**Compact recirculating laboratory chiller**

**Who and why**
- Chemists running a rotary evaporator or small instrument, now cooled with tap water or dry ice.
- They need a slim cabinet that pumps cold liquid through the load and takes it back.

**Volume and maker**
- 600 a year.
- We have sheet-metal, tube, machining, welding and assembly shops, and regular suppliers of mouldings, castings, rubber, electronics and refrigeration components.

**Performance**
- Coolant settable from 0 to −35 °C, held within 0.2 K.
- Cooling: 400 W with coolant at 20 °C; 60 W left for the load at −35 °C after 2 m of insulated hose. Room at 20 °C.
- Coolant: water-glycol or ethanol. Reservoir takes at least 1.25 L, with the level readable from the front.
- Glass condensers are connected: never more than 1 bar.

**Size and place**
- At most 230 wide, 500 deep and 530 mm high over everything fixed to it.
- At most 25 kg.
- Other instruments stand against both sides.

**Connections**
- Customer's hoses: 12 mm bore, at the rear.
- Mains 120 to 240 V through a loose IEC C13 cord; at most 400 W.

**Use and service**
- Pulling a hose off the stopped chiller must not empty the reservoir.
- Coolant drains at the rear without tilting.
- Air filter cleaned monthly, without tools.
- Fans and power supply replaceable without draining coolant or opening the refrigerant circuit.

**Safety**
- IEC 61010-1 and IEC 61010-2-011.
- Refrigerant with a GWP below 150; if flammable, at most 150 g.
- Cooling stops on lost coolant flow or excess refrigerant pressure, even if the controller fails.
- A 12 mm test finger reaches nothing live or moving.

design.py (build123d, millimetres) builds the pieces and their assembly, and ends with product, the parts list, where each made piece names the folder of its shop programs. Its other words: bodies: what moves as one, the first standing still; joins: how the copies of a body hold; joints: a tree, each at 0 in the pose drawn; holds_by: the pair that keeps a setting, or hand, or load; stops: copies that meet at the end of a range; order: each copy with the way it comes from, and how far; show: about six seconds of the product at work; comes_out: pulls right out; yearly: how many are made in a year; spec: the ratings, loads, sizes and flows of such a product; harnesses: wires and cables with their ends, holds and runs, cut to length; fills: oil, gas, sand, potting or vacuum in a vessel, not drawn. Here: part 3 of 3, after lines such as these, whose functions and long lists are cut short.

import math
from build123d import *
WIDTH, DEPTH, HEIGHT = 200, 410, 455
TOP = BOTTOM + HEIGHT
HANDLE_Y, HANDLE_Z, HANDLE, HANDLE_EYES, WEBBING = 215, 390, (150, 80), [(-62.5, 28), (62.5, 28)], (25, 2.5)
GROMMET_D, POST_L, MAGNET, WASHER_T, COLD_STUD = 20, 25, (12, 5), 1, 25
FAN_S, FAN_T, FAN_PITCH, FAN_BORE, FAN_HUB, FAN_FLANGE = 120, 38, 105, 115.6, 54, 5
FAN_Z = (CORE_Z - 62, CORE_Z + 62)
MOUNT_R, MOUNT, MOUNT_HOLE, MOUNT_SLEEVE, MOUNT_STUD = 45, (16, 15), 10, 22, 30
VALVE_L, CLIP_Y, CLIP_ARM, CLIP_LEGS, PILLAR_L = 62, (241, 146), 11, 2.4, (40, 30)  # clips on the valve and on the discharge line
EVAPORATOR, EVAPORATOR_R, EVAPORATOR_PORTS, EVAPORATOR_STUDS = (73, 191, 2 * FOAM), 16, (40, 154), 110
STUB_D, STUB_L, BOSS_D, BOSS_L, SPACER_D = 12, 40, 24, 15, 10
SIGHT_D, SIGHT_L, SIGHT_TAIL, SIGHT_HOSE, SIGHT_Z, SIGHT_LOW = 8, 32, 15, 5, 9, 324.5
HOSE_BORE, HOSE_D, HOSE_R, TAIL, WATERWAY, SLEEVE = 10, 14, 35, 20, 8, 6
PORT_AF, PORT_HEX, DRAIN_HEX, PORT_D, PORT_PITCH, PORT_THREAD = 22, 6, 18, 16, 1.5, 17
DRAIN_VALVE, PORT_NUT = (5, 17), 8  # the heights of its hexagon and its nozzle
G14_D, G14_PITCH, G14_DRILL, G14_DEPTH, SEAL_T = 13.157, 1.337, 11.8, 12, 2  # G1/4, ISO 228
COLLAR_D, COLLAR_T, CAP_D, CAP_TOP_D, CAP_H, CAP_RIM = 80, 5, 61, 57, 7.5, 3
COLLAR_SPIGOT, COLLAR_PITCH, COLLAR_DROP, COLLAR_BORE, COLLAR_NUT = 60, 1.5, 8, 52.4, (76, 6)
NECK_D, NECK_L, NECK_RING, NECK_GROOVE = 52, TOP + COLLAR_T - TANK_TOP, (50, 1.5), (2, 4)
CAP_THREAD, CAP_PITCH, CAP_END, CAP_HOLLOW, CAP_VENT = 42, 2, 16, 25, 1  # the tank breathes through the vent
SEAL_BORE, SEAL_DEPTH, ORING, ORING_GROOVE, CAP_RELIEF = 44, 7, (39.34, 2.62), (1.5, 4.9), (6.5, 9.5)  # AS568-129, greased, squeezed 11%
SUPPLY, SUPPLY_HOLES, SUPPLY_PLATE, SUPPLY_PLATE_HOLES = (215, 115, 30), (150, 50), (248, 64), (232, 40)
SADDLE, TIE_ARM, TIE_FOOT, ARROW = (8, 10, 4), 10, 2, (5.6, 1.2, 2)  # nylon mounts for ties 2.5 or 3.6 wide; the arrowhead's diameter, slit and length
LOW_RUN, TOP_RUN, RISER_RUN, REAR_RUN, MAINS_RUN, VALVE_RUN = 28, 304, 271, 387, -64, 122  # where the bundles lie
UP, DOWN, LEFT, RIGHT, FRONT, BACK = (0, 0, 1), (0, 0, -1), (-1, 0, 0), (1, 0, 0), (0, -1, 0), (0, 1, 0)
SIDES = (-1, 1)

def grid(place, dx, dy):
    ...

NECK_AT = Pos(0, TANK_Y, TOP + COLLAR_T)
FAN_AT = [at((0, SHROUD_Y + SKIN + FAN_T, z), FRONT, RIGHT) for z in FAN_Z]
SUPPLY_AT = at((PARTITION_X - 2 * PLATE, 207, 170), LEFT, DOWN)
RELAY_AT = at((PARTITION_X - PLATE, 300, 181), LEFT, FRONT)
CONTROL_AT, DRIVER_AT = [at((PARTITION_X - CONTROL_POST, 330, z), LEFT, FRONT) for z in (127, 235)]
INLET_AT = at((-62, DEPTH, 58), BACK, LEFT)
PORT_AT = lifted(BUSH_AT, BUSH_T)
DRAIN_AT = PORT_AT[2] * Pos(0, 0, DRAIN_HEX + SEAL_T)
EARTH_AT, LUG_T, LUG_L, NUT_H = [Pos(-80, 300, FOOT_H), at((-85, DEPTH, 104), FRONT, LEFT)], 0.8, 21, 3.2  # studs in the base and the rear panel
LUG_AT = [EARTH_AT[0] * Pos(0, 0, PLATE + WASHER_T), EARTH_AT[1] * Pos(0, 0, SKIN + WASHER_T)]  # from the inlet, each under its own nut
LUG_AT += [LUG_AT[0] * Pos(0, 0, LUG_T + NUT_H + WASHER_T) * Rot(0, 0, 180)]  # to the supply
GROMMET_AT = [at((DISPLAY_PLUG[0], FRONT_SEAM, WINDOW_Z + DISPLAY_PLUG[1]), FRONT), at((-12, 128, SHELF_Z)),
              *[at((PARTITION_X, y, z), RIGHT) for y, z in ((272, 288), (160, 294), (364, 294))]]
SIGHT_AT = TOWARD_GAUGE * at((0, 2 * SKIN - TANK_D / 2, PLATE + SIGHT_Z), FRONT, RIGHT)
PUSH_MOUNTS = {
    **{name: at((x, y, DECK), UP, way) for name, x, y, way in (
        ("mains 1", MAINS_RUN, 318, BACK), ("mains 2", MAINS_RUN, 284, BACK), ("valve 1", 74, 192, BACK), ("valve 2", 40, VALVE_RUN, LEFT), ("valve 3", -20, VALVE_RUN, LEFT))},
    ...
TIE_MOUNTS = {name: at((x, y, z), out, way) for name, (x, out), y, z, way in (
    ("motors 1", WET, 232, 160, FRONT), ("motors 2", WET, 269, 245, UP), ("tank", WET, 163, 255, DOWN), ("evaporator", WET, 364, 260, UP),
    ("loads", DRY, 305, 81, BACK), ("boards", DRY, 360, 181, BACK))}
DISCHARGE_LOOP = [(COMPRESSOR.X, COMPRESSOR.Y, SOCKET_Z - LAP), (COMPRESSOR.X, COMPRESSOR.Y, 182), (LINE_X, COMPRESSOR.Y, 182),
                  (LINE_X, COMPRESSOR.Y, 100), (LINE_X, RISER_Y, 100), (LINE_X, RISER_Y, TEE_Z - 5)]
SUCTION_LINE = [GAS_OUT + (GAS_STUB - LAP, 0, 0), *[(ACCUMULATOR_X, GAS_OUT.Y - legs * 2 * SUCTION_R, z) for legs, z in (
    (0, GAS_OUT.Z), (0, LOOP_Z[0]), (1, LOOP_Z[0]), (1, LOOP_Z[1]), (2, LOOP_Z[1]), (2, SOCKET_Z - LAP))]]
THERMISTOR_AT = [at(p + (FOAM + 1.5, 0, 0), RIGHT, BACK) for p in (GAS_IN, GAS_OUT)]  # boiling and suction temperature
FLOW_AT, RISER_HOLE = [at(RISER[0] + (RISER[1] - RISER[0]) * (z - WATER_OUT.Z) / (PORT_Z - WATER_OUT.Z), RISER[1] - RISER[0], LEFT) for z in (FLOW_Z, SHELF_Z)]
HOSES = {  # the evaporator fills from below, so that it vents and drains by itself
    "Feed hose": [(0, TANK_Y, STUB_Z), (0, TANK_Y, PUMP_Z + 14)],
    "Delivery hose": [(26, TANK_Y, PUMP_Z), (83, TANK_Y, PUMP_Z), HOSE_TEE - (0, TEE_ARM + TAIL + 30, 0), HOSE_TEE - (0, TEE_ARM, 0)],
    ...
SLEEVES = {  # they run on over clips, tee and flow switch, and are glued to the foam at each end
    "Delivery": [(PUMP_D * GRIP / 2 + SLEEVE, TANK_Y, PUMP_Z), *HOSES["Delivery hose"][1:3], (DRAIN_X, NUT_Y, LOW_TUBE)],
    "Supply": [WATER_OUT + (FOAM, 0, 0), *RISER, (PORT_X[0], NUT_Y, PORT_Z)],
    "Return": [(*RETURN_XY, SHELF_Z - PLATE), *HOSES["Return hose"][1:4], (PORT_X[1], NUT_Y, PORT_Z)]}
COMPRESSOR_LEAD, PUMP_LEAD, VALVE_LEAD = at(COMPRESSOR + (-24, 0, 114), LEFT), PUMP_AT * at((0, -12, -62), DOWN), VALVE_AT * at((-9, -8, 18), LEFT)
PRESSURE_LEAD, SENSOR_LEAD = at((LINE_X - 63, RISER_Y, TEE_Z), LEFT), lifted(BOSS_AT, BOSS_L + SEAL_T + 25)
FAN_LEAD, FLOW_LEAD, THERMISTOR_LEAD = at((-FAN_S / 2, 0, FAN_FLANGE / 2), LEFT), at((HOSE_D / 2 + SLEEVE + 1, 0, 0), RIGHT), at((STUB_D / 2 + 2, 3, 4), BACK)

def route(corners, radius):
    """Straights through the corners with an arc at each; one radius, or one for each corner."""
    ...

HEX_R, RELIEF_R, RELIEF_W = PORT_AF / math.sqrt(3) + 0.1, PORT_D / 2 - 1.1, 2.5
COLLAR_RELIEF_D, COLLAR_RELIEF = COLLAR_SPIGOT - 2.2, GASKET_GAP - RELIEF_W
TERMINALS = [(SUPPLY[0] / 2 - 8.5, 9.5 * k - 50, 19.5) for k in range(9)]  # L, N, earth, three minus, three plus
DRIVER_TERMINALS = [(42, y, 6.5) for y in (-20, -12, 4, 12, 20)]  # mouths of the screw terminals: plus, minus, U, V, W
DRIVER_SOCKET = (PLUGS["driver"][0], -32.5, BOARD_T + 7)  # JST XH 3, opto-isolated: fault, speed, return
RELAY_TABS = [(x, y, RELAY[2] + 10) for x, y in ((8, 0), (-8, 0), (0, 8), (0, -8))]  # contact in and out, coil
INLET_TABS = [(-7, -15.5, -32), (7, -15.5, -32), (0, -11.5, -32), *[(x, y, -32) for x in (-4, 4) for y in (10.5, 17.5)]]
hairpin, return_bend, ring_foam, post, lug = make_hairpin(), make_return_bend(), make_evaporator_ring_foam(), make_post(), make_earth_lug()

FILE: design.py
def copies(name, last, first=1):
    return [f"{name}-{k}" for k in range(first, last + 1)]


def thread(male, d, pitch, start, end, x=0, y=0):
    return {"male": male, "d": d, "pitch": pitch, "from": [x, y, start], "to": [x, y, end]}


def made(names, material, finish, **more):
    return {name: {"folder": name.lower().replace(" ", "_"), "material": material, "finish": finish, **more} for name in names.split(", ")}


def bought(names, what, material=None, finish=None, grams=None, **more):
    given = {"material": material, "finish": finish, "grams": grams}
    return {name: {"bought": what, **{k: v for k, v in given.items() if v}, **more} for name in names.split(", ")}


def locking(names, length):
    return bought(names, f"pan head screw M4 x {length} with captive toothed washer, DIN 6900-4, A2", STAINLESS, "stainless", 1.6, threads=[thread(True, 4, 0.7, 0, WASHER_T - length)])


def put(names, way=None, travel=20):
    return {"put": names.split(", ") if isinstance(names, str) else names, **({"from": way, "travel": travel} if way else {})}


def wrapped(names, how="wound"):
    return {**put(names), "in_place": how}


STAINLESS, GALVANISED = "stainless steel 304", "galvanised steel DX51D"
INLET, DISPLAY_UNIT = "IEC appliance inlet with switch and fuse, C14, 10 A, screwed", "LED display 3 digits 1.5 inch, white, common cathode, 0.3 W"
SCREEN_UNIT = "dust filter 183 x 276, nylon mesh 70% open, with a black magnet strip along three edges"
DRAIN_UNIT = "drain valve G1/4 with knurled hose nozzle 8 mm, stainless, EPDM seat, -40 to 100 C"
FAN = "axial fan 120 x 120 x 38, 24 V, 185 m3/h"
PORT_THREADS = [thread(True, PORT_D, PORT_PITCH, -RELIEF_W, -PORT_THREAD)]
G14_MALE = [thread(True, G14_D, G14_PITCH, 0, -G14_DEPTH)]
HOSE_ENDS = [("Tank stub-1", "Pump-1"), ("Pump-1", "Hose tee-1"), ("Hose tee-1", "Evaporator-1"), ("Hose tee-1", "Drain port-1"),
             ("Evaporator-1", "Flow switch-1"), ("Flow switch-1", "Hose port-1"), ("Tank stub-2", "Hose port-2")]
REFRIGERANT = ["Hairpin-10", "Discharge line-1", "Tee-1", "Discharge loop-1", "Compressor-1", "Suction line-1", "Evaporator-1", "Capillary-1", "Capillary bush-1",
               "Injection valve-1", "Filter drier-1", "Liquid line-1", "Hairpin-1"]


def joined(first, others, how):
    return [[first, other, how] for other in (others.split(", ") if isinstance(others, str) else others)]


# ---- Wiring

def off(place, distance):
    return place * Pos(0, 0, distance)


def end(on, by, place, out, **more):
    return {"on": on, "by": by, "at": place.position, "out": out, **more}


def lead(on, place):
    return end(on, "lead", place, place.z_axis.direction)


def lug(k):
    return end(f"Earth stud-{(1, 2, 1)[k - 1]}", "ring M4", LUG_AT[k - 1] * Pos(0, LUG_L, 2), LUG_AT[k - 1].y_axis.direction, drawn=f"Earth lug-{k}")


def inline(pins, mates, point, out, **more):
    return {"by": f"JST SM {pins}", "mates": mates, "at": point, "out": out, "row": UP, **more}


def socket(ref, **more):
    return {"board": "Control board-1", "ref": ref, **more}


def marked(refs):
    return {ref: socket(ref, keyed=f"marker sleeve {ref}, as printed on the board") for ref in refs.split()}


def ties(bundles):
    """Cable ties by their places' names, each round a bundle of that diameter."""
    on = {name: (f"{piece}-{k}", place) for piece, mounts in (("Push mount", PUSH_MOUNTS), ("Tie mount", TIE_MOUNTS)) for k, (name, place) in enumerate(mounts.items(), 1)}
    return {name: {"tie": on[name][0], "at": off(on[name][1], SADDLE[2] + d / 2).position, "along": on[name][1].x_axis.direction} for name, d in bundles.items()}


def covered(cover, *via):
    return {"via": via, "cover": cover}


def dressed(*via):
    return {"via": via, "dressed": True}


def pair(nets, a, b, size, colours, amps):
    """Wires from pin 1 to pin 1, from pin 2 to pin 2, and so on."""
    return [[net, f"{a}.{k}", f"{b}.{k}", f"{size} {colour}", amps] for k, (net, colour) in enumerate(zip(nets.split(), colours.split()), 1)]


def cable(kind, d, a, b, nets, colours, amps):
    return {"kind": kind, "d": d, "from": a, "to": b, "cores": [[net, str(k), str(k), colour, amps] for k, (net, colour) in enumerate(zip(nets.split(), colours.split()), 1)]}


TAB = [end("Mains inlet-1", "spade 4.8", INLET_AT * Pos(p), FRONT) for p in INLET_TABS]  # fully insulated receptacles
TERMINAL = [end("Power supply-1", "fork M4", SUPPLY_AT * Pos(p) * Pos(0, 0, -2.5), DOWN, row=LEFT) for p in TERMINALS]
DRIVE = [end("Compressor driver-1", "ferrule", DRIVER_AT * Pos(p), FRONT) for p in DRIVER_TERMINALS]
RELAY_TAB = [end("Compressor relay-1", by, RELAY_AT * Pos(p), out) for p, (by, out) in zip(RELAY_TABS, (("flag 6.3", DOWN), ("flag 6.3", UP), *[("spade 6.3", LEFT)] * 2))]
MAINS_A, DRIVER_A, PHASE_A, PUMP_A, FAN_A, VALVE_A, COIL_A = 3, 12, 10, 1.05, 0.28, 0.21, 0.08  # mains at 120 V
EARTH_WIRE, FAN_PLUG, VALVE_PLUG = "1 mm2 green-yellow", (-62, 168, 30), (-46, 168, LOW_RUN)
FAN_WIRES = ((1, "FANS_LOW", "black"), (2, "+24V", "red"))

HARNESSES = [  # the units' own leads are threaded through their grommets one by one, plug first, and then tied into the bundles
    *[{"name": f"{name} link", "after": "Inlet screw-2", "ends": {"inlet": TAB[a], "switch": TAB[b]},  # the live comes from the fuse
       "runs": [["inlet", 45, (TAB[a]["at"].X, 352, 55), "switch"]], "wires": [[net, "inlet.1", "switch.1", f"1 mm2 {colour}", MAINS_A]]}
      for name, net, colour, a, b in (("Live", "L", "brown", 0, 3), ("Neutral", "N", "blue", 1, 5))],
    # two wires share the inlet's receptacle, so each stud is earthed by itself
    {"name": "Earth", "after": "Earth nut-1", "ends": {"inlet": TAB[2], "base": lug(1), "rear": lug(2)},
     "runs": [["inlet", 70, (-72, 350, 36), (-80, 336, 18), "base"], ["inlet", 100, (-68, 352, 40), (-82, 360, 42), (-82, 390, 60), "rear"]],
     "wires": [["PE", "inlet.1", "base.1", EARTH_WIRE], ["PE", "inlet.1", "rear.1", EARTH_WIRE]]},
    {"name": "Supply earth", "after": "Plate screw-4", "ends": {"base": lug(3), "supply": TERMINAL[2] | {"by": "ring M4"}},
     "runs": [["base", 80, (-76, 255, 26), (-60, 239, 46), "supply"]], "wires": [["PE", "base.1", "supply.1", EARTH_WIRE]]},
    {"name": "Mains", "after": "Plate screw-4", "ends": {"switch L": TAB[4], "switch N": TAB[6], "supply L": TERMINAL[0], "supply N": TERMINAL[1]},
     "holds": {"switch": {"at": (-62, 348, 68), "along": (0, -1, -1)}, **ties({"mains 1": 5.7, "mains 2": 5.7})},
     "runs": [["switch L", 22, "switch"], ["switch N", 22, "switch"], covered("sleeve", "switch", 70, (-63, 341, 35), "mains 1", 34, "mains 2"),
              ["mains 2", 60, (-59, 258, 38), "supply L"], ["mains 2", 70, (-59, 250, 36), "supply N"]],
     "wires": [["L1", "switch L.1", "supply L.1", "1 mm2 brown", MAINS_A], ["N1", "switch N.1", "supply N.1", "1 mm2 blue", MAINS_A]]},

    # along the floor, under the fans, to a plug on the dry side
    {"name": "Valve", "after": "Suction sleeve-1", "ends": {"coil": lead("Injection valve-1", VALVE_LEAD), "plug": inline(2, "Power.valve", VALVE_PLUG, FRONT)},
     "holds": ties({"valve 1": 3.1, "valve 2": 3.1, "valve 3": 3.1}),
     "runs": [["coil", 75, (69, 212, 50), (72, 208, 22), "valve 1", 100, (79, 166, 16), (68, 130, 16), "valve 2", 60, "valve 3", 55, (-43, 130, 21), "plug"]],
     "wires": pair("VALVE_LOW +24V", "coil", "plug", "AWG22", "black red", VALVE_A)},
    # under the supply and up between it and the boards; the compressor's leads have a bow that takes its shaking
    {"name": "Power", "after": "Board screw-8",
     "ends": {"minus 1": TERMINAL[4], "minus 2": TERMINAL[5], "plus 1": TERMINAL[6], "plus 2": TERMINAL[7], "J1": socket("J1"),
              "relay 30": RELAY_TAB[0], "relay 86": RELAY_TAB[2], "relay 85": RELAY_TAB[3], "driver minus": DRIVE[1], "U": DRIVE[2], "V": DRIVE[3], "W": DRIVE[4],
              "compressor": lead("Compressor-1", COMPRESSOR_LEAD), "pump": lead("Pump-1", PUMP_LEAD),
              "valve": inline(2, "Valve.plug", VALVE_PLUG, BACK), "fans": inline(4, "Fans.plug", FAN_PLUG, BACK, after="Shroud screw-4"), **marked("J8 J9 J10 J11 J13")},
     "holds": {**ties({"front": 4.3, "terminals": 8.7, "riser 1": 8.7, "riser 2": 7.3, "riser 3": 3.1, "loads": 5, "motors 1": 7.4, "motors 2": 7.4}),
               "foot": {"at": (-44, RISER_RUN, 81), "along": UP}, "phases": {"at": (-50, RISER_RUN, 272), "along": DOWN}},
     "runs": [["valve", 28, "front"], ["fans", 35, "front", 39, "terminals", 46, "riser 1", 24, "foot", 59, "riser 2", 83, (-43, 269, 180), "riser 3", 53, (-42, 271, 250), "phases"],
              ["minus 1", 52, (-54, 220, 40), "terminals"], ["minus 2", 60, (-54, 213, 40), "terminals"], ["plus 1", 68, (-54, 205, 38), "terminals"], ["plus 2", 80, (-54, 198, 36), "terminals"],
              ["riser 1", 47, (-53, 285, 72), "J1"], ["foot", 36, "loads"],
              ["loads", 50, (-62, 322, 82), "J8"], ["loads", 60, (-64, 331, 83), "J10"], ["loads", 65, (-64, 340, 85), "J11"], ["loads", 75, (-66, 348, 88), "J9"],
              ["J13", 50, (-64, 276, 122), "riser 2"], ["riser 2", 58, (-62, 277, 160), "relay 30"], ["riser 2", 93, (-46, 271, 205), "driver minus"],
              ["riser 2", 95, (-75, 274, 165), (-89, 290, 190), "relay 86"], ["riser 2", 80, (-75, 276, 160), (-89, 290, 168), "relay 85"],
              covered("sleeve", "compressor", 70, (-20, 192, 146), "motors 1"), ["pump", 55, (-16, 212, 170), "motors 1"],
              covered("sleeve", "motors 1", 109, (-24, 264, 185), "motors 2", 78, (-22, 270, 275), GROMMET_AT[2].position, "phases"),
              ["phases", 42, (-53, 270, 250), "U"], ["phases", 33, "V"], ["phases", 24, "W"]],
     "wires": [["VIN", "plus 1.1", "relay 30.1", "2.5 mm2 red", DRIVER_A], ["GND", "minus 1.1", "driver minus.1", "2.5 mm2 black", DRIVER_A],
               ["VIN", "plus 2.1", "J1.2", "1 mm2 red", 2.5], ["GND", "minus 2.1", "J1.1", "1 mm2 black", 2.5],
               ["COIL", "J13.1", "relay 86.1", "AWG22 violet", COIL_A], ["GND", "J13.2", "relay 85.1", "AWG22 black", COIL_A],
               *[[phase, f"compressor.{k}", f"{phase}.1", f"1.5 mm2 silicone {colour}", PHASE_A] for k, (phase, colour) in enumerate(zip("UVW", ("yellow", "orange", "white")), 1)],
               *pair("PUMP_LOW +24V", "pump", "J8", "AWG22", "black red", PUMP_A), *pair("VALVE_LOW +24V", "valve", "J9", "AWG22", "black red", VALVE_A),
               *[[net, f"fans.{2 * k + pin}", f"J{10 + k}.{pin}", f"AWG24 {colour}", FAN_A] for k in (0, 1) for pin, net, colour in FAN_WIRES]]},
    {"name": "Driver feed", "after": "Board screw-8", "ends": {"relay 87": RELAY_TAB[1], "driver plus": DRIVE[0]},
     "runs": [["relay 87", 75, (-68, 298, 202), (-64, 274, 204), "driver plus"]], "wires": [["DRIVE", "relay 87.1", "driver plus.1", "2.5 mm2 red", DRIVER_A]]},
    {"name": "Driver control", "after": "Board screw-8",
     "ends": {"J4": socket("J4"), "driver": end("Compressor driver-1", "JST XH 3", DRIVER_AT * Pos(DRIVER_SOCKET), LEFT, row=FRONT)},
     "runs": [covered("twisted", "J4", 80, (-82, 335, 180), "driver")], "wires": pair("FAULT DEMAND GND", "J4", "driver", "AWG24", "yellow white black", 0.01)},
    # tied through the frames' free holes, and parted at one plug when the shroud slides out
    {"name": "Fans", "after": "Fan nut-8",
     "ends": {"lower": lead("Fan frame-1", FAN_AT[0] * FAN_LEAD), "upper": lead("Fan frame-2", FAN_AT[1] * FAN_LEAD),
              "plug": inline(4, "Power.fans", FAN_PLUG, FRONT, after="Shroud screw-4")},
     "holds": {"upper corner": {"tie": "Fan frame-2", "at": (-61.5, 140.5, FAN_Z[1] - FAN_PITCH / 2), "along": DOWN},
               "lower corner": {"tie": "Fan frame-1", "at": (-62, 140.5, FAN_Z[0] - FAN_PITCH / 2), "along": DOWN}},
     "runs": [["upper", 60, (-67, 140, 215), "upper corner", 130, (-68, 135, 106), "lower corner"], ["lower", 60, (-66, 141, 92), "lower corner", 38, (-62, 140, 36), "plug"]],
     "wires": [[net, f"{fan}.{pin}", f"plug.{2 * k + pin}", f"AWG24 {colour}", FAN_A] for k, fan in enumerate(("lower", "upper")) for pin, net, colour in FAN_WIRES]},

    # along the partition's top and rear edges, away from mains and motor wires; leads from cold parts dip before they rise to a grommet
    {"name": "Signals", "after": "Board screw-8",
     "ends": {"display": {"board": "Display board-1", "ref": "J1"}, "probe": lead("Temperature probe-1", SENSOR_LEAD[0]), "level": lead("Level switch-1", SENSOR_LEAD[1]),
              "pressure": lead("Pressure switch-1", PRESSURE_LEAD), "flow": lead("Flow switch-1", FLOW_AT * FLOW_LEAD),
              "boiling": lead("Thermistor-1", THERMISTOR_AT[0] * THERMISTOR_LEAD), "suction": lead("Thermistor-2", THERMISTOR_AT[1] * THERMISTOR_LEAD),
              **{ref: socket(ref) for ref in ("J3", "J5", "J6")}, **marked("J7 J12 J14 J15")},
     "holds": {**ties({"bulkhead": 4.7, "shelf": 4.7, "tank": 6, "evaporator": 3.2, "top 1": 8, "top 2": 8, "top 3": 8, "rear 1": 8.7, "rear 2": 2.1, "boards": 6.2}),
               **{f"tape {k}": {"by": "tape", "on": "Evaporator front foam-1", "at": (18.2, 329, z), "along": UP} for k, z in ((1, 100), (2, 165))}},
     "runs": [["display", 150, GROMMET_AT[0].position, (-60, 72, 400), (-68, 78, 374), (-62, 45, 373), "bulkhead"],  # the loop lets the board come forward to be plugged
              ["bulkhead", 95, (-8, 42, 362), (-10, 52, 330), "shelf"],
              dressed("shelf", 140, (-12, 112, 330), (-12, 142, 301), (-30, 153, 296), (-46, 170, 301), "top 1"),
              ["probe", 135, (35, 198, 258), (0, 176, 234), "tank"], ["level", 95, (2, 178, 255), (-14, 168, 238), "tank"], ["pressure", 75, (-10, 163, 234), "tank"],
              dressed("tank", 85, (-24, 160, 286), (-50, 163, 295), "top 1"), ["top 1", 60, "top 2", 65, "top 3", 120, (-54, 366, 290), "rear 1"],
              ["boiling", 52, (22, 317, 70), "tape 1", 65, "tape 2", 150, (20, 329, 222), (10, 350, 240), (-18, 363, 240), "evaporator"],
              ["suction", 120, (20, 322, 232), (10, 350, 240), (-18, 363, 240), "evaporator"], ["flow", 120, (30, 357, 262), (-14, 364, 241), "evaporator"],
              ["evaporator", 115, (-26, 364, 284), GROMMET_AT[4].position, (-43, 376, 284), "rear 1"],
              ["rear 1", 120, (-62, 384, 195), (-80, 366, 168), "J3"], ["rear 1", 80, (-44, 386, 192), "boards"], ["rear 1", 97, (-42, 388, 180), "rear 2"],
              ["boards", 75, (-58, 338, 178), (-72, 327, 166), "J7"], ["boards", 85, (-56, 336, 180), (-73, 318, 168), "J6"],
              ["boards", 95, (-56, 336, 176), (-78, 312, 162), "J5"], ["boards", 115, (-58, 338, 174), (-80, 318, 152), (-74, 296, 143), "J12"],
              ["rear 2", 45, (-60, 384, 122), "J14"], ["rear 2", 55, (-60, 385, 113), "J15"]],
     "cables": [cable("7x0.14 cable", 4.7, "J3", "display", "+5V GND CLK LOAD DIN SCL SDA", "red black yellow green blue white grey", 0.3),
                cable("2x0.14 cable", 3, "J7", "probe", "PT GND", "red white", 0.001), cable("3x0.14 cable", 3, "J6", "level", "+5V LEVEL GND", "red yellow black", 0.02)],
     "wires": [*pair("+24V SAFE", "pressure", "J5", "AWG22", "violet violet", COIL_A), *pair("SAFE COIL", "flow", "J12", "AWG24", "violet violet", COIL_A),
               *pair("GND BOILING", "boiling", "J14", "AWG26 PTFE", "black grey", 0.001), *pair("GND SUCTION", "suction", "J15", "AWG26 PTFE", "black white", 0.001)]},
]

product = {
    "name": "Compact recirculating laboratory chiller",
    "yearly": 600,
    "pieces": {
        **made("Base, Shelf, Partition, Left end plate, Right end plate, Fan shroud, Supply plate", GALVANISED, "zinc steel"),
        **made("Front panel, Rear panel, Left panel, Right panel", "steel DC01", "white paint"),
        **made("Grille, Bulkhead", "steel DC01", "black paint"),
        **made("Lid, Tank floor, Tank shell, Tank top, Tank baffle, Tank stub, Sight stub", STAINLESS, "stainless"),
        **made("Sensor boss", STAINLESS, "stainless", threads=[thread(False, G14_D, G14_PITCH, BOSS_L, 0)]),
        **made("Filler neck", STAINLESS, "stainless", threads=[thread(False, CAP_THREAD, CAP_PITCH, -SEAL_DEPTH, -NECK_L)]),
        **made("Hose port", STAINLESS, "stainless", threads=PORT_THREADS),
        **made("Drain port", STAINLESS, "stainless", threads=PORT_THREADS + [thread(False, G14_D, G14_PITCH, DRAIN_HEX, DRAIN_HEX - G14_DEPTH)]),
        **made("Port bush", "acetal (POM)", "black plastic"),
        **made("Fill collar", "acetal (POM)", "black plastic", threads=[thread(True, COLLAR_SPIGOT, COLLAR_PITCH, COLLAR_RELIEF, -COLLAR_DROP)]),
        **made("Collar nut", "acetal (POM)", "black plastic", threads=[thread(False, COLLAR_SPIGOT, COLLAR_PITCH, 0, -COLLAR_NUT[1])]),
        **made("Drip tray, Front dam, Rear dam", "ABS", "black plastic"),
        **made("Gauge glass", "acrylic", "clear"),
        **made("Fill cap", "acetal (POM)", "black plastic", threads=[thread(True, CAP_THREAD, CAP_PITCH, -CAP_RELIEF[1], -CAP_END)]),
        **made("Window", "acrylic", "black clear"),
        **made("Light mask", "acrylic", "black plastic"),
        **made("Diffuser", "PET", "white plastic"),
        **made("Fin pack", "aluminium 3003-H14", "aluminium"),
        **made("Hairpin", "copper", "copper", set=True),
        **made("Return bend, Discharge loop, Discharge line, Liquid line, Suction line, Capillary", "copper", "copper"),
        **made("Tank floor foam, Tank jacket, Tank top foam, Evaporator back foam, Evaporator ring foam, Evaporator front foam", "foam", "black foam"),
        **made("Pump pad, Collar gasket", "rubber EPDM", "black rubber"),
        **made("Control board, Display board", "FR4", "green plastic"),
        **bought("Compressor", "hermetic twin rotary compressor with accumulator, R290, low back pressure, 4.8 cc, brushless 24 V 240 W, with thermal cut-out", "steel", "black paint", 1500),
        **bought("Compressor driver", "brushless compressor driver 24 V 12 A, 2000 to 6500 rpm, with heat sink, screw terminals and isolated control port", "aluminium", "aluminium", 160),
        **bought("Compressor relay", "sealed relay, coil 24 V 1.8 W, contact 30 A, with mounting ear", "pbt, glass-filled", "black plastic", 35),  # high pressure or no flow drops it
        **bought("Compressor mount", "compressor mounting grommet 16 x 21 for a 10 mm hole, 40 Shore A", "rubber", "black rubber", 4, flexible=True),
        **bought("Mount sleeve", "spacer sleeve 6 x 22, bore 4.3, steel", "steel", "zinc steel", 2.4),  # with its washer, it stops the compressor after 1 mm
        **bought("Mount washer", "large washer M4, 15 x 1, A2", "stainless steel", "stainless", 1.3),
        **bought("Mount stud", f"STUD M4x{MOUNT_STUD}"),
        **bought("Service valve", "refrigerant access valve with cap, 1/4 inch solder tail, 35 bar", "brass", "brass", 14),
        **bought("Thermistor", "pipe surface thermistor NTC 10k, copper saddle for 12 mm, -50 to 105 C, cable", "copper", "copper", 1.2),
        **bought("Capillary bush", "copper reducing bush, 1/4 inch tube to capillary 2.4", "copper", "copper", 0.8),
        **bought("Coil tie", "cable tie 2.5 x 100, nylon, 80 N", "pa6", "black plastic", 0.3, flexible=True),
        **bought("Coil pad", "self-adhesive closed-cell foam pad 30 x 24 x 13", "foam", "black foam"),
        **bought("Evaporator", "brazed plate heat exchanger 73 x 191, 10 plates, 30 bar, solder sockets and 10 mm hose tails", "stainless steel 316", "stainless", 850,
                 threads=[thread(True, 4, 0.7, 0, -COLD_STUD, y=s * EVAPORATOR_STUDS / 2) for s in SIDES]),
        **bought("Filter drier", "copper filter drier 19 x 80 with charging valve, molecular sieve, 35 bar", "copper", "copper", 60),
        **bought("Injection valve", "refrigerant solenoid valve 24 V 5 W, shut at rest, for pulsing, 1/4 inch solder tails, 35 bar", "brass", "brass", 120),
        **bought("Line clip", "nylon P-clip 6 mm, 10 wide, M4, black, heat-stabilised", "pa6", "black plastic", 0.65, flexible=True),
        **{name: bought(name, f"hexagon standoff M4 x {length}, female-female, 7 across flats, brass", "brass", "brass", round(0.32 * length, 1),
                        threads=[thread(False, 4, 0.7, 0, 10), thread(False, 4, 0.7, length, length - 10)])[name] for name, length in zip(("Valve pillar", "Line pillar"), PILLAR_L)},
        **bought("Tee", "copper solder tee 1/4 inch", "copper", "copper", 6),
        **bought("Pressure switch", "sealed high-pressure switch 24 V, opens at 24 bar, 1/4 inch solder tail", "brass", "brass", 35),
        **bought("Flow switch", "in-line reed flow switch 24 V, closes at 0.5 L/min, -40 to 80 C, 10 mm hose tails", "PPS-GF40", "black plastic", 20),
        **bought("Hose tee", "barbed hose tee 10 mm, stainless", "stainless steel 316", "stainless", 25),
        **bought("Sight elbow", "weld-in elbow 8 mm with 5 mm hose tail, stainless", STAINLESS, "stainless", 9),
        **bought("Tray drain", "push-in condensate drain elbow for a 10 mm hole, 6 mm hose tail", "rubber EPDM", "black rubber", 2, flexible=True),
        **bought("Pump", "magnet-drive centrifugal pump 24 V 25 W, 8 L/min, 0.6 bar, -40 to 60 C, 10 mm hose tails", "PPS-GF40", "black plastic", 320),
        **bought("Fan frame", FAN, "pbt, glass-filled", "black plastic", 180),
        **bought("Fan rotor", FAN, "pbt, glass-filled", "dark grey plastic", 124),
        **bought("Power supply", "enclosed wide-range power supply 24 V 350 W, 14.6 A, 215 x 115 x 30", "aluminium", "aluminium", 760,
                 threads=[thread(False, 4, 0.7, 0, 4, p.position.X, p.position.Y) for p in grid(Pos(), *SUPPLY_HOLES)]),
        **bought("Mains inlet", INLET, "pa6", "black plastic", 28),
        **bought("Mains rocker", INLET, "pc", "red plastic", 1.5),
        **bought("Display case", DISPLAY_UNIT, "ABS", "black plastic", 28),
        **bought("LED segments", DISPLAY_UNIT, "epoxy", "white plastic", 1),
        **bought("Dark segments", DISPLAY_UNIT, "epoxy", "#333333 plastic", 0.3),
        **bought("Touch electrode", "capacitive touch coil 10 x 12 free, solder foot", "nickel-plated steel", "nickel", 0.3),
        **bought("Temperature probe", "temperature probe Pt100, 6 x 50, G1/4, cable", "stainless steel", "stainless", 40, threads=G14_MALE),
        **bought("Level switch", "optical level switch 5 V, 6 x 72, G1/4, cable", "stainless steel", "stainless", 42, threads=G14_MALE),
        **bought("Drain valve", DRAIN_UNIT, "stainless steel", "stainless", 18, threads=G14_MALE + [thread(False, 9, 1, DRAIN_VALVE[0], -7)]),
        **bought("Drain spindle", DRAIN_UNIT, "stainless steel", "stainless", 12, threads=[thread(True, 9, 1, DRAIN_VALVE[0], -2)]),
        **bought("Sealing washer", "bonded seal G 1/4, 13.7 x 20.6 x 2, stainless and EPDM", "stainless steel", "stainless", 2),
        **bought("Cap O-ring", "ORING 39.34x2.62", "rubber EPDM"),
        **bought("Neck O-ring", "ORING 50x1.5", "rubber EPDM"),
        **{name: bought(name, f"silicone hose 10 x 14, {route(corners, HOSE_R).length:.0f} long", "silicone", "white rubber", tube=HOSE_D)[name] for name, corners in HOSES.items()},
        **bought("Sight tube", "clear silicone hose 5 x 8", "silicone", "clear", tube=SIGHT_D),
        **bought("Delivery sleeve, Supply sleeve, Return sleeve", "closed-cell foam pipe insulation 14 x 6, slit", "foam", "black foam"),
        **bought("Stub sleeve", "closed-cell foam pipe insulation 12 x 9, slit", "foam", "black foam"),
        **bought("Port sleeve", "closed-cell foam pipe insulation 26 x 6", "foam", "black foam"),
        **bought("Sensor boot", "closed-cell foam pipe insulation 22 x 6, with an end glued in", "foam", "black foam"),
        **bought("Accumulator sleeve", "closed-cell foam pipe insulation 32 x 6, slit", "foam", "black foam"),  # its ends are drawn in and glued at fitting
        **bought("Suction sleeve", "closed-cell foam pipe insulation 8 x 6, slit", "foam", "black foam"),
        **bought("Pump sleeve", "closed-cell foam pipe insulation 48 x 6, slit", "foam", "black foam"),  # pierced for the outlet at fitting
        **bought("Hose clip", "open ear clip with interlock for hose 14, stainless", "stainless steel", "stainless", 2),
        **bought("Sight clip", "open ear clip with interlock for hose 8, stainless", "stainless steel", "stainless", 0.5),
        **bought("Handle", "carrying handle of polyester webbing 25 x 2.5, folded to a U 150 x 80 and sewn, with steel eyelets for M4, 500 N", "PET", "black plastic", 15),
        **bought("Dust screen", SCREEN_UNIT, "nylon mesh", "grey plastic", 8),
        **bought("Screen edge", SCREEN_UNIT, "magnet strip", "black plastic", 35),
        **bought("Grille pin", "weld pin 4 x 12, ISO 13918 UT, steel", "mild steel S235", "black paint", 1.3),  # the grille stands on the base by these
        **bought("Foot", "screw-on equipment foot with steel washer, 20 across, 10 high, for M4", "rubber", "black rubber", 3.4),
        **bought("Grille post", "brass pillar M3 x 25, male and female", "brass", "brass", 5.6,
                 threads=[thread(True, 3, 0.5, 0, -6), thread(False, 3, 0.5, POST_L, POST_L - 6)]),
        **bought("Grille magnet", "ferrite pot magnet 12 x 5 with M3 stud, 8 N", "steel", "blackened steel", 4, threads=[thread(True, 3, 0.5, 0, -6)]),
        **bought("Magnet washer", "thick washer DIN 7349 M3, 9 x 1, A2", "stainless steel", "stainless", 0.4),
        **bought("Grommet", "rubber grommet for a 20 mm hole, 20 x 15, 1.5 mm panel", "rubber", "black rubber", 1.9, flexible=True),
        **bought("Spacer", "round spacer 10 x 13, bore 6, nylon", "pa6", "white plastic", 0.8),
        **bought("Tank stud", "weld stud M4 x 25, ISO 13918 PT, stainless", STAINLESS, "stainless", 2.1, threads=[thread(True, 4, 0.7, 2, COLD_STUD)]),
        **bought("Push mount", "push-in cable tie mount with arrowhead, for a 4.8 hole in 1.5 sheet, for ties to 3.6, nylon", "pa6", "black plastic", 0.4),
        **bought("Tie mount", "screw-on cable tie mount 20 x 10, M4, for ties to 3.6, nylon", "pa6", "black plastic", 0.5),
        **bought("Tie stud", "STUD M4x10"),
        **bought("Earth lug", "bare ring terminal 1.5 mm2, M4", "copper", "tin", 1),
        **bought("Earth washer", "toothed lock washer DIN 6798 A 4.3, A2", "stainless steel", "stainless", 0.3),
        **bought("Earth stud, Pump stud, Fan stud, Relay stud", "STUD M4x15"),
        **bought("Clinch nut", "CLINCH M3"),
        **bought("Earth nut", "ISO4032 M4", STAINLESS, "stainless"),
        **bought("Pump nut, Tank nut, Evaporator nut, Mount nut, Fan nut, Relay nut, Tie nut, Handle nut", "ISO10511 M4", STAINLESS, "stainless"),
        **bought("Port washer", "NYLON M16"),
        **bought("Port nut", "ISO4035 M16x1.5", STAINLESS, "stainless"),  # set with thread lock
        **bought("Board standoff", "STANDOFF M3x10"),
        **bought("Display standoff", "STANDOFF M3x20"),
        **locking("Side screw, Rear screw, Shroud screw, Bulkhead screw, Partition screw, Shelf screw, Pillar screw, Plate screw", 8),  # the teeth also earth the coated panels
        **locking("Supply screw", 6),  # the supply takes 4 mm of screw at most
        **bought("Sealing screw", "pan head screw M4 x 8 with captive bonded sealing washer, A2", STAINLESS, "stainless", 1.6, threads=[thread(True, 4, 0.7, 0, WASHER_T - 8)]),
        **bought("Foot screw", "ISO7045 M4x8", STAINLESS, "stainless"),
        **bought("Handle screw", "ISO7045 M4x10", STAINLESS, "stainless"),
        **bought("Board screw, Lid screw", "ISO7045 M3x6", STAINLESS, "stainless"),
        **bought("Inlet screw", "ISO10642 M3x8", STAINLESS, "stainless"),
    },
    "bodies": {"frame": ["Base-1"], "cap": ["Fill cap-1", "Cap O-ring-1"], "lower fan": ["Fan rotor-1"], "upper fan": ["Fan rotor-2"], "rocker": ["Mains rocker-1"],
               "spindle": ["Drain spindle-1"]},
    "joins": [
        *[j for core in ("Fin pack-1", "Left end plate-1", "Right end plate-1") for j in joined(core, copies("Hairpin", 10), "crimp")],  # the tubes are expanded from inside
        *[j for k in range(1, 10) for j in joined(f"Return bend-{k}", copies("Hairpin", k + 1, k), "solder")],  # torch-brazed under nitrogen
        *[[a, b, "solder"] for a, b in zip(REFRIGERANT, REFRIGERANT[1:])],  # torch-brazed too, with silver alloy at steel and brass
        ["Tee-1", "Pressure switch-1", "solder"], ["Compressor-1", "Service valve-1", "solder"],
        *joined("Tank floor-1", ["Tank shell-1", *copies("Tank stub", 2), *copies("Sensor boss", 2), *copies("Tank baffle", 2), *copies("Tank stud", 3)], "weld"),  # TIG; stud welds
        *joined("Tank shell-1", "Tank top-1, Sight stub-1", "weld"), *joined("Tank top-1", "Filler neck-1, Sight elbow-1", "weld"), *joined("Grille-1", copies("Grille pin", 2), "weld"),
        ["Tank floor-1", "Tank floor foam-1", "glue"], ["Tank top-1", "Tank top foam-1", "glue"], ["Tank shell-1", "Tank jacket-1", "glue"],
        *joined("Evaporator-1", "Evaporator back foam-1, Evaporator ring foam-1, Evaporator ring foam-2, Evaporator front foam-1", "glue"),
        ["Suction line-1", "Suction sleeve-1", "glue"], ["Pump-1", "Pump sleeve-1", "glue"], ["Compressor-1", "Accumulator sleeve-1", "glue"],
        *joined("Evaporator front foam-1", [*copies("Stub sleeve", 2), "Delivery sleeve-1", "Supply sleeve-1"], "glue"),
        *joined("Shelf-1", [*copies("Sensor boot", 2), "Return sleeve-1", *copies("Front dam", 2), *copies("Rear dam", 2)], "glue"), *joined("Rear panel-1", copies("Port sleeve", 3), "glue"),
        *joined("Drip tray-1", "Base-1, Coil pad-1", "glue"), ["Front panel-1", "Gauge glass-1", "glue"],
        ["Injection valve-1", "Line clip-1", "clamp"], ["Discharge line-1", "Line clip-2", "clamp"],
        *joined("Evaporator-1", copies("Thermistor", 2), "glue"), *joined("Capillary-1", copies("Coil tie", 2), "tie"),
        *[[f"{name}-1", other, "clamp"] for k, name in enumerate(HOSES) for other in (*HOSE_ENDS[k], *copies("Hose clip", 2 * k + 2, 2 * k + 1))],
        *joined("Sight tube-1", ["Sight stub-1", "Sight elbow-1", *copies("Sight clip", 2)], "clamp"),
        *joined("Light mask-1", "Front panel-1, Window-1, Diffuser-1", "glue"),  # with clear acrylic tape
        *joined("Display board-1", ["Display case-1", *copies("Touch electrode", 6)], "solder"),
        *joined("Partition-1", copies("Board standoff", 8) + copies("Pump stud", 2) + copies("Tie stud", 6) + ["Relay stud-1"], "press"),  # this and the next five: self-clinching
        *joined("Bulkhead-1", copies("Display standoff", 4), "press"), *joined("Base-1", ["Earth stud-1", *copies("Mount stud", 3)], "press"),
        *joined("Fan shroud-1", copies("Fan stud", 8), "press"),
        *joined("Front panel-1", copies("Clinch nut", 2), "press"), *joined("Rear panel-1", [*copies("Clinch nut", 6, 3), "Earth stud-2"], "press"),
        *joined("Base-1", copies("Push mount", 5), "snap"), ["Bulkhead-1", "Push mount-6", "snap"], ["Shelf-1", "Push mount-7", "snap"], *joined("Partition-1", copies("Push mount", 17, 8), "snap"),
        ["Base-1", "Tray drain-1", "press"], ["Screen edge-1", "Dust screen-1", "glue"],
        *joined("Grille-1", ["Screen edge-1", *copies("Grille magnet", 4)], "magnet"),
    ],
    "joints": [
        {"name": "cap", "type": "screw", "on": "frame", "moves": "cap", "at": NECK_AT.position, "axis": UP, "pitch": CAP_PITCH, "range": [0, 1620], "comes_out": True},
        *[{"name": name, "type": "hinge", "on": "frame", "moves": name, "at": p.position, "axis": BACK} for name, p in zip(("lower fan", "upper fan"), FAN_AT)],
        {"name": "mains", "type": "hinge", "on": "frame", "moves": "rocker", "at": (INLET_AT * Pos(0, 14, 2)).position, "axis": UP, "range": [0, 18], "holds_by": ["Mains rocker-1", "Mains inlet-1"]},
        {"name": "drain", "type": "screw", "on": "frame", "moves": "spindle", "at": DRAIN_AT.position, "axis": BACK, "pitch": 1, "range": [0, 720]},
    ],
    "stops": [{"joint": "cap", "at": 0, "between": ["Fill cap-1", "Filler neck-1"]}, {"joint": "drain", "at": 0, "between": ["Drain spindle-1", "Drain valve-1"]}],
    "harnesses": HARNESSES,
    "order": [  # clinch parts stand with their panels, but go in before the powder, masked
        put("Base-1"), put(["Earth stud-1", *copies("Mount stud", 3)], DOWN, 35), put(copies("Foot", 4), DOWN), put(copies("Foot screw", 4), DOWN),
        put("Drip tray-1", UP), put("Tray drain-1", DOWN), put("Coil pad-1", UP), put(copies("Mount sleeve", 3), UP, 35),
        {"group": "compressor", "steps": [put("Compressor-1"), put(copies("Compressor mount", 3), DOWN)]},
        put("@compressor", UP, 40), put(copies("Mount washer", 3), UP, 10), put(copies("Mount nut", 3), UP, 10),
        put("Valve pillar-1", UP), put("Pillar screw-1", DOWN),
        {"group": "front", "steps": [
            put("Fin pack-1"), put("Left end plate-1", LEFT), put("Right end plate-1", RIGHT), put(copies("Hairpin", 10), LEFT, 160), put(copies("Return bend", 9), RIGHT),
            put("Bulkhead-1", FRONT), put(copies("Display standoff", 4), BACK, 25), put("Grommet-1", FRONT), put("Push mount-6", BACK), put(copies("Bulkhead screw", 6, 3), FRONT),
            put("Liquid line-1", RIGHT, 30), put("Filter drier-1", BACK), put("Injection valve-1", BACK), put("Capillary bush-1", BACK), put("Capillary-1", BACK),
            wrapped(copies("Coil tie", 2), "tied"), put("Discharge line-1", RIGHT, 30),
            put("Tee-1", DOWN), {"put": ["Discharge loop-1"], "path": [[0, 0, -9], [0, -1, 0], [90, 0, 0]]}, put("Pressure switch-1", LEFT)]},
        put("@front", UP, 150), put(copies("Bulkhead screw", 2), DOWN), wrapped("Line clip-1", "opened"), put("Pillar screw-3", UP, 12),
        put("Suction line-1", UP), put("Service valve-1", RIGHT),
        {"group": "partition", "steps": [
            put("Partition-1"), put([*copies("Board standoff", 8), "Relay stud-1", *copies("Tie stud", 6, 5)], RIGHT), put(copies("Pump stud", 2) + copies("Tie stud", 4), LEFT), put(copies("Grommet", 5, 3), RIGHT),
            *[put(copies(f"Tie {name}", *ks), way) for ks, way in (((4, 1), RIGHT), ((6, 5), LEFT)) for name in ("mount", "nut")], put(copies("Push mount", 17, 8), LEFT),
            put("Evaporator back foam-1", RIGHT), put(copies("Spacer", 5, 4), RIGHT), put("Evaporator-1", RIGHT, 30), put(copies("Evaporator nut", 2), LEFT)]},
        {"put": ["@partition"], "path": [[-9, 0, 0], [0, 0, 330]]}, put(copies("Partition screw", 2), DOWN), put(copies("Push mount", 5), UP, 12),
        # with all three screwed down, the lines are brazed; leak test, vacuum and charge follow through both service valves
        wrapped("Evaporator ring foam-1"), wrapped("Evaporator ring foam-2"), wrapped("Evaporator front foam-1"),  # slit at fitting, laid round and glued
        put(copies("Thermistor", 2), BACK, 8), put("Stub sleeve-1", UP, 25), put("Stub sleeve-2", UP, 25), put("Accumulator sleeve-1", BACK, 45), wrapped("Suction sleeve-1", "opened"),
        put("Pump pad-1", RIGHT, 15), {"put": ["Pump-1"], "path": [[14, 0, 0], [0, 0, 140]]}, put(copies("Pump nut", 2), RIGHT, 10), put("Feed hose-1", UP, 25),
        {"put": ["Shelf-1"], "path": [[0, 0, 5], [0, 380, 0]]}, put(copies("Shelf screw", 2), FRONT), put(copies("Sealing screw", 2), UP), put("Grommet-2, Push mount-7", UP),
        put(copies("Front dam", 2) + copies("Rear dam", 2), UP),
        put("Line pillar-1", LEFT), put("Pillar screw-2", UP), wrapped("Line clip-2", "opened"), put("Pillar screw-4", DOWN, 12),
        {"group": "tank", "steps": [
            put("Tank floor-1"), put(copies("Tank stud", 3), DOWN), put(copies("Tank stub", 2) + copies("Sensor boss", 2), DOWN), put(copies("Tank baffle", 2), UP), put("Tank shell-1", UP),
            put("Sight stub-1", SIGHT_AT.z_axis.direction), put("Tank top-1", UP), put("Filler neck-1, Sight elbow-1", UP),
            put(copies("Spacer", 3), DOWN, 30), put("Tank floor foam-1", DOWN, 45), wrapped("Tank top foam-1"), wrapped("Tank jacket-1"),
            put(copies("Sealing washer", 2), DOWN), put("Temperature probe-1, Level switch-1", DOWN, 80), put("Neck O-ring-1", UP)]},
        put("@tank", UP, 200), put(copies("Tank nut", 3), DOWN, 16), put(copies("Sensor boot", 2), DOWN, 28),
        put("Inlet hose-1", RIGHT, 25), put("Hose tee-1", RIGHT, 25), wrapped("Outlet hose-1", "threaded"), put("Flow switch-1", FLOW_AT.z_axis.direction, 25),
        put("Drain hose-1", BACK, 25),
        {"group": "rear", "steps": [
            put("Rear panel-1"), put("Clinch nut-3", RIGHT), put("Clinch nut-4", LEFT), put(copies("Clinch nut", 6, 5), FRONT), put("Earth stud-2", BACK),
            put(copies("Port bush", 3), BACK),
            put("Hose port-1, Hose port-2, Drain port-1", BACK, 45), put(copies("Port washer", 3), FRONT, 45), put(copies("Port nut", 3), FRONT, 45), put(copies("Port sleeve", 3), FRONT, 45),
            put("Sealing washer-3", BACK), put("Drain valve-1, Drain spindle-1", BACK),
            put("Mains inlet-1, Mains rocker-1", BACK, 40), put(copies("Inlet screw", 2), BACK)]},
        put("@rear", BACK, 50), put(copies("Rear screw", 4), BACK),
        wrapped("Delivery hose-1, Supply hose-1, Return hose-1", "threaded"), wrapped(copies("Hose clip", 14), "opened"),  # hoses are bent by hand and pushed on their tails
        *[wrapped(f"{name} sleeve-1", "opened") for name in ("Pump", *SLEEVES)],
        *[put(f"Earth {name}-{k}", way, 40) for k, way in ((2, FRONT), (1, UP), (3, UP)) for name in ("washer", "lug", "nut")],
        {"group": "supply", "steps": [put("Power supply-1"), put("Supply plate-1", RIGHT), put(copies("Supply screw", 4), RIGHT)]},
        put("@supply", LEFT, 70), put(copies("Plate screw", 4), LEFT), put("Compressor relay-1", LEFT), put("Relay nut-1", LEFT),
        put("Control board-1, Compressor driver-1", LEFT), put(copies("Board screw", 8), LEFT),
        {"group": "fans", "steps": [
            put("Fan shroud-1"), put(copies("Fan stud", 8), FRONT), put("Fan frame-1, Fan rotor-1", BACK), put("Fan frame-2, Fan rotor-2", BACK),
            *[{"put": [f"Fan nut-{k}" for k in nuts], "path": [[0, 10, 0], [side * 40, 0, 0]]} for side, nuts in zip(SIDES, ((1, 2, 5, 6), (3, 4, 7, 8)))]]},
        put("@fans", LEFT, 200), *[{"put": copies("Shroud screw", k + 1, k), "path": [[0, 12, 0], [side * 30, 0, 0]]} for side, k in zip(SIDES, (1, 3))],
        {"group": "display", "steps": [put("Display board-1"), put("Display case-1, LED segments-1, Dark segments-1", FRONT), put(copies("Touch electrode", 6), FRONT)]},
        put("@display", FRONT), put(copies("Board screw", 12, 9), FRONT),
        {"group": "fascia", "steps": [
            put("Front panel-1"), put("Clinch nut-1", RIGHT), put("Clinch nut-2", LEFT), {"put": ["Light mask-1"], "path": [[0, 15, 0], [0, 0, 120]]}, put("Diffuser-1", BACK, 40), put("Window-1", FRONT),
            put("Gauge glass-1", UP, 140)]},
        put("@fascia", FRONT, 50), put(copies("Grille post", 4), FRONT), put(copies("Magnet washer", 4), FRONT), put(copies("Grille magnet", 4), FRONT),
        wrapped("Sight tube-1", "threaded"), wrapped(copies("Sight clip", 2), "opened"),
        {"group": "left side", "steps": [put("Left panel-1"), put("Handle-1", LEFT), put(copies("Handle screw", 2), LEFT), put(copies("Handle nut", 2), RIGHT)]},
        put("@left side", LEFT, 30), put(copies("Side screw", 3), LEFT),
        {"group": "right side", "steps": [put("Right panel-1"), put("Handle-2", RIGHT), put(copies("Handle screw", 4, 3), RIGHT), put(copies("Handle nut", 4, 3), LEFT)]},
        put("@right side", RIGHT, 30), put(copies("Side screw", 6, 4), RIGHT),
        {"group": "lid", "steps": [put("Lid-1"), put("Collar gasket-1", UP), put("Fill collar-1", UP), put("Collar nut-1", DOWN)]},
        put("@lid", UP), put(copies("Lid screw", 4)[::2], LEFT), put(copies("Lid screw", 4)[1::2], RIGHT),
        {"group": "cap", "steps": [put("Fill cap-1"), put("Cap O-ring-1", DOWN)]}, put("@cap", UP),
        {"group": "intake", "steps": [put("Grille-1"), put(copies("Grille pin", 2), BACK), put("Dust screen-1, Screen edge-1", BACK)]}, put("@intake", FRONT),
    ],
    "show": [{"move": {"cap": 1620}, "seconds": 1.5}, {"move": {"cap": 0}, "seconds": 1.5}, {"move": {"mains": 18}, "seconds": 0.4}, {"light": True, "seconds": 0.6},
             {"move": {"lower fan": 2160, "upper fan": 2160}, "seconds": 2, "steady": True}],
    "fills": [{"in": "Tank shell-1", "of": "water", "litres": 1.45}],

    "spec": {
        "size": [WIDTH + 2 * (WEBBING[1] + 3.1), DRAIN_AT.position.Y + DRAIN_VALVE[1], TOP + COLLAR_T + CAP_H],  # over the handles' screw heads
        "volts": 230, "watts": 340, "ip": 20, "range_c": [-40, 35], "bar": 25,  # it also takes 120 V; the range is the coolant's, the pressure the refrigerant's
        "wetted": ["Tank shell-1", "Tank floor-1", "Tank top-1", "Filler neck-1", "Fill cap-1", "Cap O-ring-1", "Evaporator-1", "Pump-1", "Temperature probe-1", "Level switch-1",
                   "Sight tube-1", "Sight stub-1", "Sight elbow-1", "Drain port-1", "Drain valve-1", "Drain spindle-1", "Hose tee-1", "Flow switch-1",
                   *[f"{name}-1" for name in HOSES], *copies("Tank stub", 2), *copies("Tank baffle", 2),
                   *copies("Sensor boss", 2), *copies("Sealing washer", 3), *copies("Hose port", 2)],
        "meets": ["water-glycol", "ethanol"],
        "mates": [["Drain port-1", "G1/4"], ["Hose port-1", "hose 12"], ["Hose port-2", "hose 12"]],
        "loads": [{"in": "Discharge line-1", "bar": 25}, {"in": "Hairpin-1", "bar": 25}],
        "flows": [{"of": "water", "bar": 0.6, "in": off(PORT_AT[1], PORT_HEX + TAIL - 2).position, "out": off(PORT_AT[0], PORT_HEX + TAIL - 2).position, "bore": WATERWAY},
                  {"of": "water", "bar": 0.6, "in": off(PORT_AT[1], PORT_HEX + TAIL - 2).position, "out": off(DRAIN_AT, DRAIN_VALVE[1] - 2).position, "open": {"drain": 720}, "shut": {"drain": 0}},
                  {"of": "refrigerant", "bar": 25, "in": DISCHARGE_LOOP[0], "out": SUCTION_LINE[-1], "bore": 1}],
    },
}
